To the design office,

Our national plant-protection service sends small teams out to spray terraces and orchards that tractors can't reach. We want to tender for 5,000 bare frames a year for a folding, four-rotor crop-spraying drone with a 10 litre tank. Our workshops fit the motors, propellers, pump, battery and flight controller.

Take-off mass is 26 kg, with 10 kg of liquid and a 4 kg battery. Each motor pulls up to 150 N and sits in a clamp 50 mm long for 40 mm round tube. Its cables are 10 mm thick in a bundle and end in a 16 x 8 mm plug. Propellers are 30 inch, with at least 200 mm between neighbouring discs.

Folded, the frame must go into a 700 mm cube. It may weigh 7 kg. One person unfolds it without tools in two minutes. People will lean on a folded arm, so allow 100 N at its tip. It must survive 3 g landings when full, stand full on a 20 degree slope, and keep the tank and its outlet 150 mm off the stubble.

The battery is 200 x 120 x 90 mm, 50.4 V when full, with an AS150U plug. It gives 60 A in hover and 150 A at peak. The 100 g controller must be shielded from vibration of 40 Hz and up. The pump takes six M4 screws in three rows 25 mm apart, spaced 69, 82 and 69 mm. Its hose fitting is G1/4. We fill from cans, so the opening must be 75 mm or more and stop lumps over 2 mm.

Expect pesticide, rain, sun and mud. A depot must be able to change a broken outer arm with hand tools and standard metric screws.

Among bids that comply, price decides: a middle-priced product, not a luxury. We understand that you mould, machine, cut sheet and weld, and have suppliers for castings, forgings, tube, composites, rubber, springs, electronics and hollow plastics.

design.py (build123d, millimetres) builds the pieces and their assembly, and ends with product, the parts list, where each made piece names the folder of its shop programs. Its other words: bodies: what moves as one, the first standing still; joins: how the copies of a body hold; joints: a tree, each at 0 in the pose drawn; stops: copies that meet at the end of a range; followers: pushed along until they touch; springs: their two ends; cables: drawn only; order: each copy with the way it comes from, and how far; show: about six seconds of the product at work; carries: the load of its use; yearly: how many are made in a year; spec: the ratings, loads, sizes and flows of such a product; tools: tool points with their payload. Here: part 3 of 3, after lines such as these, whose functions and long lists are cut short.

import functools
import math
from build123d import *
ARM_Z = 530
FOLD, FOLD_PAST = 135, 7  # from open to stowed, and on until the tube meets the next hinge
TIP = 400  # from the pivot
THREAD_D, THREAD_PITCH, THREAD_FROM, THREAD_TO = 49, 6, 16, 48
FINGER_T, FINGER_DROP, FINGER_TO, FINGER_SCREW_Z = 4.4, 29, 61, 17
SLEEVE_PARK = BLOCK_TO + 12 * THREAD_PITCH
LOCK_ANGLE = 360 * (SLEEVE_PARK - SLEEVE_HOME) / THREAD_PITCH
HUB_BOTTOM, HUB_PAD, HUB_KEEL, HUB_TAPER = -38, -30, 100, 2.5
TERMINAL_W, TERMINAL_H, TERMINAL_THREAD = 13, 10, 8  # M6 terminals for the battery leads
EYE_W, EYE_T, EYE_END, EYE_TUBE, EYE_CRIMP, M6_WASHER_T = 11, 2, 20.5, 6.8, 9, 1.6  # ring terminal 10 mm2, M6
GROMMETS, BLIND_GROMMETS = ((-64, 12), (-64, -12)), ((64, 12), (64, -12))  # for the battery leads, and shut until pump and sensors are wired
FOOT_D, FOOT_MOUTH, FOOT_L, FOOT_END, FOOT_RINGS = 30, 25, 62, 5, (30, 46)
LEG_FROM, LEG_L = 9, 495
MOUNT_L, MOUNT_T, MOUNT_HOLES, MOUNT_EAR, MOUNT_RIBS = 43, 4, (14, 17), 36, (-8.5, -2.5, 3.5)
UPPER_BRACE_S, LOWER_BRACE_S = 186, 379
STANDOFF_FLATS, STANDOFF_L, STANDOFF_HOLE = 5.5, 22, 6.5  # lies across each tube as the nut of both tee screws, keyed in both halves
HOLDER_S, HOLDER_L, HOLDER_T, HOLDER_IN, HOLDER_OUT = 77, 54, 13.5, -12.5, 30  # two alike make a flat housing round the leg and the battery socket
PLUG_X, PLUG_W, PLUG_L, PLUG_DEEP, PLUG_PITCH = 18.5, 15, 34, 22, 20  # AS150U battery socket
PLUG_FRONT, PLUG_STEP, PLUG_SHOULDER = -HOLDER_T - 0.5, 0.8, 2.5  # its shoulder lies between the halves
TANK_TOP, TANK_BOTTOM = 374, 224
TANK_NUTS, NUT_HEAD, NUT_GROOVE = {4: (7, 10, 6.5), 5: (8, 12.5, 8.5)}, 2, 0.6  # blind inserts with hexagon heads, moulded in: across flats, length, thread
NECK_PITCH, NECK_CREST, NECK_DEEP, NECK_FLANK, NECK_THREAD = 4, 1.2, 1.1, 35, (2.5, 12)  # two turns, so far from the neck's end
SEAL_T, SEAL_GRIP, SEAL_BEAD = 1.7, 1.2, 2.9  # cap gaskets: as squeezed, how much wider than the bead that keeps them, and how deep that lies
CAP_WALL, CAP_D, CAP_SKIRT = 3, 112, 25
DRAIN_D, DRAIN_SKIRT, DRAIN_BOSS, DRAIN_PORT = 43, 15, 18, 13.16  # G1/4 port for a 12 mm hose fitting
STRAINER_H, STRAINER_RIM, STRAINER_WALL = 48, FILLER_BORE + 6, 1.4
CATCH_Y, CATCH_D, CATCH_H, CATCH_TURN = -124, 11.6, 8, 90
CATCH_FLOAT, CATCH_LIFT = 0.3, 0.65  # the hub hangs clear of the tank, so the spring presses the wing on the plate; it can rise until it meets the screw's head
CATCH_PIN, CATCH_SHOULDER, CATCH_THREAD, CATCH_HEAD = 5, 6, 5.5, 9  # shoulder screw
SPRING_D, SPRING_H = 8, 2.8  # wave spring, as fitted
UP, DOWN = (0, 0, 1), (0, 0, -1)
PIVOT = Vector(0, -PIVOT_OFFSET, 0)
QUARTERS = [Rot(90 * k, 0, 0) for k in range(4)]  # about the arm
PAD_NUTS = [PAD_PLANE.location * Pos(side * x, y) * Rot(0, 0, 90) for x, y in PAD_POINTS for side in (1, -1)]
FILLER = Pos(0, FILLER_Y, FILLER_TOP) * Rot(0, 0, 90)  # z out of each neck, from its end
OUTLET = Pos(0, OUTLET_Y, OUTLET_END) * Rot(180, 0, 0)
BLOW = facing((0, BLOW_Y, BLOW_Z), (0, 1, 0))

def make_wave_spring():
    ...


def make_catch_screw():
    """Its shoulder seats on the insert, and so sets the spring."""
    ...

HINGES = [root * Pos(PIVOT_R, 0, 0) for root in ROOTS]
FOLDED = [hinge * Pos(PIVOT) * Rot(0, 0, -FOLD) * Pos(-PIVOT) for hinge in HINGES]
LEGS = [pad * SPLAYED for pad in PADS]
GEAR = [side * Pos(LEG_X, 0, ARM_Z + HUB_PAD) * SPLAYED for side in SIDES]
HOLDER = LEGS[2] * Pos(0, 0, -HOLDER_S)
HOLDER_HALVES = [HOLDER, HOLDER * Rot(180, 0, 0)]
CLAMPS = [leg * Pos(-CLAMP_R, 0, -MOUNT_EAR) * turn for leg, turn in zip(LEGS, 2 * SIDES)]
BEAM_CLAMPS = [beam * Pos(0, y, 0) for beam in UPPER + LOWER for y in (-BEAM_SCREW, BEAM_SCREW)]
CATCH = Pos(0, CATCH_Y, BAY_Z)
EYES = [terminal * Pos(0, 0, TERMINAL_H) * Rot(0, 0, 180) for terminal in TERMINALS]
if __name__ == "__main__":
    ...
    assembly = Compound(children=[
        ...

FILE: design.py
        CATCH * Pos(0, 0, CATCH_SHOULDER - SPRING_H) * make_wave_spring(),  # Wave spring-1
        CATCH * Pos(0, 0, CATCH_SHOULDER) * make_catch_screw(),  # Catch screw-1
    ])


def made(name, material, finish, **more):
    return {name: {"folder": name.lower().replace(" ", "_"), "material": material, "finish": finish, **more}}


def bought(what, *names, finish="stainless steel", **more):
    return {name: {"bought": what, "finish": finish, **more} for name in names}


def thread(male, d, pitch, a, b):
    return {"male": male, "d": d, "pitch": pitch, "from": list(a), "to": list(b)}


def blind_inserts(d, pitch, grams, *names):
    flats, length, deep = TANK_NUTS[d]
    return bought(f"blind insert for moulding in, M{d}, hexagon head {flats} across flats, {length} long, nickel-plated brass", *names, finish="nickel", material="brass C360", grams=grams,
                  threads=[thread(False, d, pitch, (0, 0, 0), (0, 0, -deep))])


def point(place, x=0, y=0, z=0):
    return [round(v, 3) for v in (place * Pos(x, y, z)).position]


def way(place, x=0, y=0, z=0):
    return [round(b - a, 5) for a, b in zip(place.position, (place * Pos(x, y, z)).position)]


def copies(name, count, group=0):
    """Names of one group of copies."""
    return [f"{name}-{group * count + k + 1}" for k in range(count)]


NYLON, BLACK, RUBBER, TUBE = "PA6-GF30", "#2c2c2e plastic", "black rubber", "aluminium 6061-T6"
COATED = "#28282a paint"
PIECES = {
    **made("Hub", NYLON, BLACK), **made("Canopy", "ASA", "#1f62ff plastic"), **made("Canopy gasket", "rubber EPDM", RUBBER),
    **made("Power board", "FR4", "green"), **made("Controller tray", "phenolic laminate", BLACK),
    **made("Inner tube", TUBE, COATED), **made("Root collar", "rubber EPDM", RUBBER), **made("Fixed hinge", NYLON, BLACK), **made("Port plug", "rubber EPDM", RUBBER),
    **made("Finger", NYLON, BLACK), **made("Moving hinge", NYLON, BLACK), **made("Lock sleeve", NYLON, BLACK), **made("Pinch bush", "sintered bronze", "brass"),
    **made("Leg socket", NYLON, BLACK), **made("Leg", TUBE, COATED), **made("Socket holder", NYLON, BLACK), **made("Upper brace", NYLON, BLACK), **made("Lower brace", NYLON, BLACK),
    **made("Tee half", NYLON, BLACK), **made("Skid", TUBE, COATED), **made("Foot", "rubber EPDM", "#38383a rubber"),
    **made("Tank", "HDPE", "#e6e6e6 plastic"), **made("Filler neck", "HDPE", BLACK), **made("Outlet neck", "HDPE", BLACK), **made("Blow plug", "HDPE", "#e6e6e6 plastic"),
    **made("Filler cap", "PP", BLACK), **made("Outlet cap", "PP", BLACK),
    **made("Strainer", "PP", "white plastic"), **made("Filler gasket", "foam", RUBBER), **made("Outlet gasket", "rubber EPDM", RUBBER),
    **made("Battery plate", "aluminium 5052-H32", "#101010 paint"), **made("Keeper", NYLON, "#e6e6e6 plastic"), **made("Catch", NYLON, BLACK),
    **bought("carbon fibre tube 40 x 37, 3K twill, roll-wrapped, cut and drilled", "Outer tube", finish="#48484a plastic", inside="#101010 plastic", material="carbon fibre", grams=110),
    **bought("AS150U anti-spark battery socket, 70 A, 150 A peak, with 8 AWG leads", "Battery socket", finish="#e0b020 plastic", material="PA6", grams=25),
    **bought("silicone umbrella valve 16 mm", "Vent valve", finish="#c85030 rubber", material="silicone", grams=0.3),
    **bought("snap-in sleeved rubber grommet for a 12 mm hole, bore 6.5, 1.5 mm panel", "Grommet", finish=RUBBER, material="rubber", grams=0.9),
    **bought("snap-in blind rubber grommet for a 12 mm hole, 1.5 mm panel", "Blind grommet", finish=RUBBER, material="rubber", grams=0.7),
    **bought("cable tie 2.5 x 100, cut short", "Cable tie", finish=BLACK, material="PA6", grams=0.1, flexible=True),
    **bought("hollow silicone damper ball 14 x 11, 0.4 N/mm, for 7 mm holes in 3 mm plates", "Damper", finish=RUBBER, material="silicone", grams=1),
    **bought("press-fit screw terminal M6, 13 x 13 x 10, 25 pins, 250 A, tinned brass", "Battery terminal", finish="tin", material="brass C360", grams=13,
             threads=[thread(False, 6, 1, (0, 0, TERMINAL_H), (0, 0, TERMINAL_H - TERMINAL_THREAD))]),
    **bought("bare ring terminal 10 mm2, M6", "Ring terminal", finish="tin", material="copper, tinned", grams=3.6),
    **bought("disc spring DIN 2093 A, 12.5 x 6.2 x 0.7, 1.0 free, 600 N at 0.8", "Disc spring", material="stainless spring steel 301", grams=0.5, flexible=True),
    **bought("spacer sleeve for M4, 6 x 4.3 x 55, ends chamfered", "Root spacer", material="stainless steel 304", grams=6),
    **bought("thick washer DIN 7349 M4, 12 x 4.3 x 1.6, 200 HV", "Root washer", material="stainless steel 304", grams=1.2),
    **bought("sintered bronze flanged bush 6 x 10 x 10, flange 14", "Pivot bush", finish="brass", material="sintered bronze", grams=4.5),
    **bought("hexagon standoff M3 x 22, 5.5 across flats, tapped through", "Standoff", finish="aluminium", material=TUBE, grams=1.2, threads=[thread(False, 3, 0.5, (0, 0, 0), (0, 0, STANDOFF_L))]),
    **blind_inserts(4, 0.7, 2, "Plate insert", "Pad insert"), **blind_inserts(5, 0.8, 3.1, "Hanger insert"),
    **bought("large washer ISO7093 M5, 15 x 1", "Hanger washer", material="stainless steel 304", grams=1.2),
    **bought("INSERT M3x4", "Ring insert", finish="brass"), **bought("ISO7089 M4", "Keeper washer"), **bought("ISO7089 M6", "Terminal washer"),
    # Every screw without a lock nut is bought with a thread-locking patch, which the standard names leave out
    **bought("INSERT M3x6", "Canopy insert", "Board insert", "Finger insert", "Holder insert", finish="brass"),
    **bought("INSERT M4x6", "Socket insert", finish="brass"),
    **bought("ISO4762 M3x8", "Canopy screw", "Board screw"), **bought("ISO4762 M3x20", "Clamp screw"), **bought("ISO4762 M4x10", "Socket screw"), **bought("ISO4762 M4x65", "Root bolt"),
    **bought("ISO4762 M5x12", "Hanger screw"), **bought("ISO4762 M6x10", "Terminal screw"), **bought("ISO4762 M6x55", "Pivot screw"),
    **bought("ISO7380 M3x8", "Hinge screw", "Tee screw"), **bought("ISO7380 M3x10", "Finger screw"), **bought("ISO7380 M3x18", "Brace screw"), **bought("ISO4762 M3x10", "Holder screw"),
    **bought("ISO7380 M3x8", "Ring screw", finish="blackened steel", material="stainless steel 304"), **bought("ISO7380 M4x12", "Keeper screw"),
    **bought("ISO10511 M3", "Clamp nut", "Brace nut"), **bought("ISO10511 M4", "Root nut"), **bought("ISO7040 M6", "Pivot nut"),
    **bought("shoulder screw M4, shoulder 5 x 6, low head 9 x 2", "Catch screw", finish="blackened steel", material="stainless steel 304", grams=2.4,
             threads=[thread(True, 4, 0.7, (0, 0, -CATCH_SHOULDER), (0, 0, -CATCH_SHOULDER - CATCH_THREAD))]),
    **bought("crest-to-crest wave spring 8 x 5.3, 4.8 free, 20 N at 2.8", "Wave spring", finish="blackened steel", material="stainless spring steel 301", grams=0.2),
}

ARM_NAMES = ("near", "right", "far", "left")
UNFOLD = {f"{name} fold": FOLD for name in ARM_NAMES}
LOCK = {f"{name} lock": LOCK_ANGLE for name in ARM_NAMES}


def put(names, toward, travel, **more):
    return {"put": [names] if isinstance(names, str) else names, "from": list(toward), "travel": travel, **more}


def arm_steps(k):
    """One inner arm is built aside and bolted into the hub; the outer arm is hung in its fork."""
    n, hinge, arm = k + 1, HINGES[k], FOLDED[k]
    out, side = way(hinge, x=1), way(hinge, y=1)
    screws = copies("Hinge screw", 8, k)
    inner = [{"put": [f"Fixed hinge-{n}"]}, put(copies("Finger insert", 2, k), side, 15),
             put(f"Inner tube-{n}", way(hinge, x=-1), 75), *(put(screws[2 * q:2 * q + 2], way(hinge * turn, z=1), 15) for q, turn in enumerate(QUARTERS)),
             *(put(name, toward, 15) for name, toward in zip(copies("Port plug", 2, k), (UP, DOWN))),
             put(f"Finger-{n}", side, 15), put(copies("Finger screw", 2, k), side, 15), put(f"Root collar-{n}", way(hinge, x=-1), 95)]
    outer = [{"put": [f"Outer tube-{n}"]}, put(f"Moving hinge-{n}", way(arm, x=-1), 70), put(f"Lock sleeve-{n}", way(arm, x=1), TIP - SLEEVE_PARK + 10)]
    return [{"group": f"inner arm {n}", "steps": inner}, put(f"@inner arm {n}", out, 90), put(copies("Root spacer", 2, k), UP, 60), put(copies("Root washer", 2, k), UP, 10), put(copies("Root bolt", 2, k), UP, 70),
            put(copies("Root washer", 2, k + 4), DOWN, 15), put(copies("Root nut", 2, k), DOWN, 15),
            {"group": f"outer arm {n}", "steps": outer}, put(f"@outer arm {n}", way(hinge, y=-1), 40),
            put(f"Pivot bush-{n}", UP, 15), put(f"Pivot screw-{n}", UP, 65), put(f"Pinch bush-{n}", DOWN, 20), *(put(name, DOWN, 15) for name in copies("Disc spring", 4, k)), put(f"Pivot nut-{n}", DOWN, 15)]


def leg_steps(k):
    """A socket under the hub, and the leg pinned in it."""
    n, out = k + 1, way(LEGS[k], x=1)
    return [{"group": f"leg socket {n}", "steps": [{"put": [f"Leg socket-{n}"]}, put(f"Ring insert-{n}", out, 10)]}, put(f"@leg socket {n}", DOWN, 30),
            put(copies("Socket screw", 4, k), DOWN, 15), put(f"Leg-{n}", way(LEGS[k], z=-1), MOUNT_L), put(f"Ring screw-{n}", out, 12)]


def holder_steps(k):
    """One half of the battery socket's housing gets its insert, and is laid on the leg."""
    n, half = k + 1, HOLDER_HALVES[k]
    return [{"group": f"holder half {n}", "steps": [{"put": [f"Socket holder-{n}"]}, put(f"Holder insert-{n}", way(half, y=1), 10)]}, put(f"@holder half {n}", way(half, y=-1), 25)]


def clamp_steps(places, screw_name, nut_name, first, **axis):
    """A screw and a lock nut through each pair of ears."""
    for n, place in enumerate(places, first):
        toward = way(place, **axis)
        yield put(f"{screw_name}-{n}", toward, 22)
        yield put(f"{nut_name}-{n}", [-v for v in toward], 8)


def gear_steps(k):
    """Braces, tees, skid and feet of one side."""
    down, out = way(GEAR[k], z=-1), way(GEAR[k], x=1)
    inward, halves, screws = [-v for v in out], copies("Tee half", 4, k), copies("Tee screw", 8, k)
    nuts = copies("Standoff", 4, k)
    keyed = [[{"put": [halves[2 * j + 1]]}, put(nuts[2 * j:2 * j + 2], out, 10), put(screws[4 * j + 2:4 * j + 4], inward, 10)] for j in (0, 1)]
    return [{"group": f"upper brace {k + 1}", "steps": [{"put": [f"Upper brace-{k + 1}"]}, put(copies("Ring insert", 2, k + 2), out, 10)]},
            put(f"@upper brace {k + 1}", down, LEG_L - UPPER_BRACE_S + 40), put(copies("Ring screw", 2, k + 2), out, 12), put(copies("Hanger washer", 2, k), DOWN, 20), put(copies("Hanger screw", 2, k), DOWN, 15),
            *clamp_steps(BEAM_CLAMPS[2 * k:2 * k + 2], "Brace screw", "Brace nut", 2 * k + 1, x=1), put(f"Lower brace-{k + 1}", down, LEG_L - LOWER_BRACE_S + 40),
            *clamp_steps(BEAM_CLAMPS[2 * k + 4:2 * k + 6], "Brace screw", "Brace nut", 2 * k + 5, x=1),
            *(step for n, steps in enumerate(keyed, 2 * k + 1) for step in ({"group": f"tee {n}", "steps": steps}, put(f"@tee {n}", inward, 30))),
            put(f"Skid-{k + 1}", out, 30), put(halves[::2], out, 20), put(screws[:2] + screws[4:6], out, 10),
            *(put(f"Foot-{2 * k + 1 + j}", way(GEAR[k], y=end), FOOT_L + 5) for j, end in enumerate((-1, 1)))]


def cap_steps(name, place, skirt, *more):
    """The gasket is pressed past thread and bead, and the cap screwed on."""
    out = way(place, z=1)
    steps = [{"put": [f"{name} cap-1"]}, put(f"{name} gasket-1", [-v for v in out], skirt + 5), *more]
    return [{"group": f"{name} cap".lower(), "steps": steps}, put(f"@{name} cap".lower(), out, skirt + 3, lead=NECK_PITCH, at=point(place))]


TANK_STEPS = [{"put": ["Tank-1"]}, put(copies("Hanger insert", 4), DOWN, 15), put(copies("Plate insert", 3), UP, 15), put(copies("Pad insert", 6), way(PAD_NUTS[0], z=1), 15),
              put("Filler neck-1", UP, 15), put("Outlet neck-1", DOWN, 15), put("Blow plug-1", way(BLOW, z=1), 10),
              put("Battery plate-1", UP, 30), put("Catch-1", UP, 15), put("Wave spring-1", UP, 10), put("Catch screw-1", UP, 20),
              put("Keeper-1", UP, 30), put(copies("Keeper washer", 2), UP, 10), put(copies("Keeper screw", 2), UP, 15), put("Strainer-1", UP, STRAINER_H + 5),
              *cap_steps("Filler", FILLER, CAP_SKIRT, put("Vent valve-1", DOWN, 10)), *cap_steps("Outlet", OUTLET, DRAIN_SKIRT)]
ORDER = [
    {"put": ["Hub-1"]}, put(copies("Canopy insert", 8) + copies("Board insert", 4), UP, 15),
    put(copies("Socket insert", 16), DOWN, 15), put(copies("Grommet", 2) + copies("Blind grommet", 2), DOWN, 15),
    *(step for k in range(4) for step in arm_steps(k)),
    *(step for k in range(4) for step in leg_steps(k)),
    *holder_steps(0), put("Battery socket-1", way(HOLDER, y=1), 30), *holder_steps(1), *(put(f"Holder screw-{n}", way(half, y=-1), 20) for n, half in enumerate(HOLDER_HALVES, 1)),
    *clamp_steps(CLAMPS, "Clamp screw", "Clamp nut", 1, y=-1),
    {"group": "tank", "steps": TANK_STEPS}, put("@tank", DOWN, 400), *gear_steps(0), *gear_steps(1),
    {"group": "power board", "steps": [{"put": ["Power board-1"]}, put(copies("Battery terminal", 2), UP, 10)]}, put("@power board", UP, 70), put(copies("Board screw", 4), UP, 15),
    put(copies("Ring terminal", 2), UP, 15), put(copies("Terminal washer", 2), UP, 10), put(copies("Terminal screw", 2), UP, 15), {"put": copies("Cable tie", 2), "in_place": "tied"},
    put(copies("Damper", 4), UP, 15), put("Controller tray-1", UP, 15),
    put("Canopy gasket-1", UP, 45), put("Canopy-1", UP, 50), put(copies("Canopy screw", 8), UP, 30),
]
JOINS = [
    *([name, "Hub-1", "press"] for name in copies("Canopy insert", 8) + copies("Board insert", 4) + copies("Socket insert", 16)),
    *([name, "Hub-1", "snap"] for name in copies("Grommet", 2) + copies("Blind grommet", 2)),
    *([f"Cable tie-{n}", f"Grommet-{n}", "tie"] for n in (1, 2)),
    *(["Tank-1", name, "overmould"] for name in copies("Hanger insert", 4) + copies("Plate insert", 3) + copies("Pad insert", 6)),
    *([name, "Tank-1", "weld"] for name in ("Filler neck-1", "Outlet neck-1", "Blow plug-1")),
    *([name, other, "snap"] for name in copies("Damper", 4) for other in ("Hub-1", "Controller tray-1")),
    *([name, "Power board-1", "press"] for name in copies("Battery terminal", 2)),
    *([f"{name} gasket-1", f"{name} cap-1", "snap"] for name in ("Filler", "Outlet")),
    *([name, f"Fixed hinge-{k + 1}", "press"] for k in range(4) for name in copies("Finger insert", 2, k) + copies("Port plug", 2, k)),
    *([f"Ring insert-{k + 1}", f"Leg socket-{k + 1}", "press"] for k in range(4)), *([f"Ring insert-{k + 5}", f"Upper brace-{k // 2 + 1}", "press"] for k in range(4)),
    *([f"Root collar-{n}", f"Inner tube-{n}", "press"] for n in range(1, 5)),
    *([f"Moving hinge-{n}", f"Outer tube-{n}", "overmould"] for n in range(1, 5)),
    *([f"{piece}-{k // share + 1}", f"Leg-{k + 1}", "clamp"] for k in range(4) for piece, share in (("Leg socket", 1), ("Upper brace", 2), ("Lower brace", 2))),
    *([f"Foot-{k + 1}", f"Skid-{k // 2 + 1}", "press"] for k in range(4)),
    *(join for n in (1, 2) for join in ([f"Socket holder-{n}", "Leg-3", "clamp"], [f"Holder insert-{n}", f"Socket holder-{n}", "press"])), ["Vent valve-1", "Filler cap-1", "snap"],
]

JOINTS = [
    *({"name": f"{name} fold", "type": "hinge", "on": "frame", "moves": f"{name} arm", "at": point(HINGES[k], *PIVOT), "axis": UP, "range": [-FOLD_PAST, FOLD],
       "holds_by": [f"Fixed hinge-{k + 1}", f"Moving hinge-{k + 1}"]} for k, name in enumerate(ARM_NAMES)),
    # A sleeve slides and turns freely on its tube, right off the open tip, and is a screw only for its last six turns
    *({"name": f"{name} lock", "type": "screw", "on": f"{name} arm", "moves": f"{name} sleeve", "at": point(FOLDED[k], SLEEVE_PARK), "axis": way(FOLDED[k], x=-1),
       "pitch": THREAD_PITCH, "range": [0, LOCK_ANGLE], "after": {f"{name} fold": FOLD}, "comes_out": True} for k, name in enumerate(ARM_NAMES)),
    {"name": "filler", "type": "screw", "on": "frame", "moves": "filler cap", "at": point(FILLER), "axis": UP, "pitch": NECK_PITCH, "range": [0, 6 * 360], "comes_out": True},
    {"name": "outlet", "type": "screw", "on": "frame", "moves": "outlet cap", "at": point(OUTLET), "axis": DOWN, "pitch": NECK_PITCH, "range": [0, 4 * 360], "comes_out": True},
    {"name": "catch", "type": "turn-slide", "on": "frame", "moves": "catch", "at": point(CATCH), "axis": DOWN, "range": {"turn": [0, CATCH_TURN], "slide": [-CATCH_LIFT, CATCH_FLOAT]},
     "holds_by": ["Catch-1", "Battery plate-1"]},
]


def battery_lead(k):
    """From the socket on the far left leg, through a grommet, to its ring terminal on the power board."""
    z, (x, y), floor = PLUG_PITCH * (0.5 - k), GROMMETS[k], ARM_Z + HUB_BOTTOM
    end = point(EYES[k], EYE_END, 0, EYE_TUBE / 2)
    through = [(point(HOLDER, PLUG_X, PLUG_FRONT + PLUG_DEEP, z), way(HOLDER, y=1)), (point(HOLDER, PLUG_X, HOLDER_T + 5, z), way(HOLDER, y=1)),
               ([x - 50, y, floor - 26], [1, 0, 0]), ([x - 22, y, floor - 26], [1, 0, 0]), ([x, y, floor - 4], UP), ([x, y, end[2] - 20], UP), ([x + 20, y, end[2]], [1, 0, 0]), (end, [1, 0, 0])]
    return {"d": 6.5, "finish": ("red rubber", "black rubber")[k], "through": [["frame", at, list(toward)] for at, toward in through]}


product = {
    "name": "Folding spray drone frame, 10 litre",
    "yearly": 5000,
    "pieces": PIECES,
    "bodies": {"frame": ["Hub-1"], **{f"{name} arm": [f"Moving hinge-{k + 1}", f"Outer tube-{k + 1}"] for k, name in enumerate(ARM_NAMES)},
               **{f"{name} sleeve": [f"Lock sleeve-{k + 1}"] for k, name in enumerate(ARM_NAMES)},
               "filler cap": ["Filler cap-1", "Filler gasket-1", "Vent valve-1"], "outlet cap": ["Outlet cap-1", "Outlet gasket-1"], "catch": ["Catch-1"]},
    "joins": JOINS,
    "joints": JOINTS,
    "stops": [stop for k, name in enumerate(ARM_NAMES) for stop in ({"joint": f"{name} fold", "at": FOLD, "between": [f"Outer tube-{k + 1}", f"Fixed hinge-{k + 1}"]},
                                                                    {"joint": f"{name} fold", "at": -FOLD_PAST, "between": [f"Outer tube-{k + 1}", f"Fixed hinge-{(k - 1) % 4 + 1}"]},
                                                                    {"joint": f"{name} lock", "at": LOCK_ANGLE, "between": [f"Lock sleeve-{k + 1}", f"Fixed hinge-{k + 1}"]})]
             + [{"joint": "catch.turn", "at": at, "between": ["Catch-1", "Battery plate-1"]} for at in (0, CATCH_TURN)],
    "followers": [{"joint": "catch.slide", "between": ["Catch-1", "Battery plate-1"], "toward": 1}],
    "springs": [{"copy": "Wave spring-1", "from": ["catch", point(CATCH, z=CATCH_SHOULDER - SPRING_H)], "to": ["frame", point(CATCH, z=CATCH_SHOULDER)]}],
    # One rail: the buyer's 12-cell battery, 44.4 V (50.4 V full), 60 A in hover and 150 A peak, by the anti-spark socket and two 8 AWG leads to the M6 terminals of the power board.
    # From the board: four XT60 sockets for the motors' harnesses, which pass through the hollow arms, and XT30 sockets for pump (5 A) and controller (2 A) behind 58 V blade fuses that break 1000 A.
    # The frame has no motor, brake, sensor or stop button of its own; pulling the battery plug cuts everything.
    # The motor rail has no fuse, which would drop the aircraft: the cells' protection is in the battery. The socket's signal pins are left unwired.
    "cables": [battery_lead(0), battery_lead(1)],
    "order": ORDER,
    "show": [{"move": UNFOLD, "seconds": 2}, {"move": LOCK, "seconds": 2}, {"move": {"filler": 3 * 360, "catch.turn": CATCH_TURN}, "seconds": 1}, {"move": {"filler": 0, "catch.turn": 0}, "seconds": 1}],
    "tools": [{"on": "Tank-1", "at": [0, 20, 300], "payload_kg": 14}],
    "carries": [{"on": ["Tank-1"], "newtons": 100}, {"on": ["Battery plate-1"], "newtons": 40}],
    "spec": {"size": [625, 625, 605], "grams": 6200,
             # A hand that leans on a folded arm's tip, or on a finger; and a landing at 3 g, through the full tank and the battery
             "loads": [{"on": "Outer tube-1", "newtons": 100, "way": DOWN, "at": point(FOLDED[0], TIP - 10)},
                       {"on": "Finger-1", "newtons": 100, "way": DOWN, "at": point(HINGES[0], 0, FINGER_TO - 5, 2.8 - FINGER_DROP)},
                       {"on": "Tank-1", "newtons": 420, "way": DOWN, "at": [0, 20, TANK_BOTTOM + 80]}],
             "volts": 50.4, "mates": [["Outlet cap-1", "G1/4"]],
             "flows": [{"of": "water", "in": point(FILLER, z=-8), "out": point(OUTLET, z=SEAL_T + CAP_WALL + 4), "bore": 10}]},
}
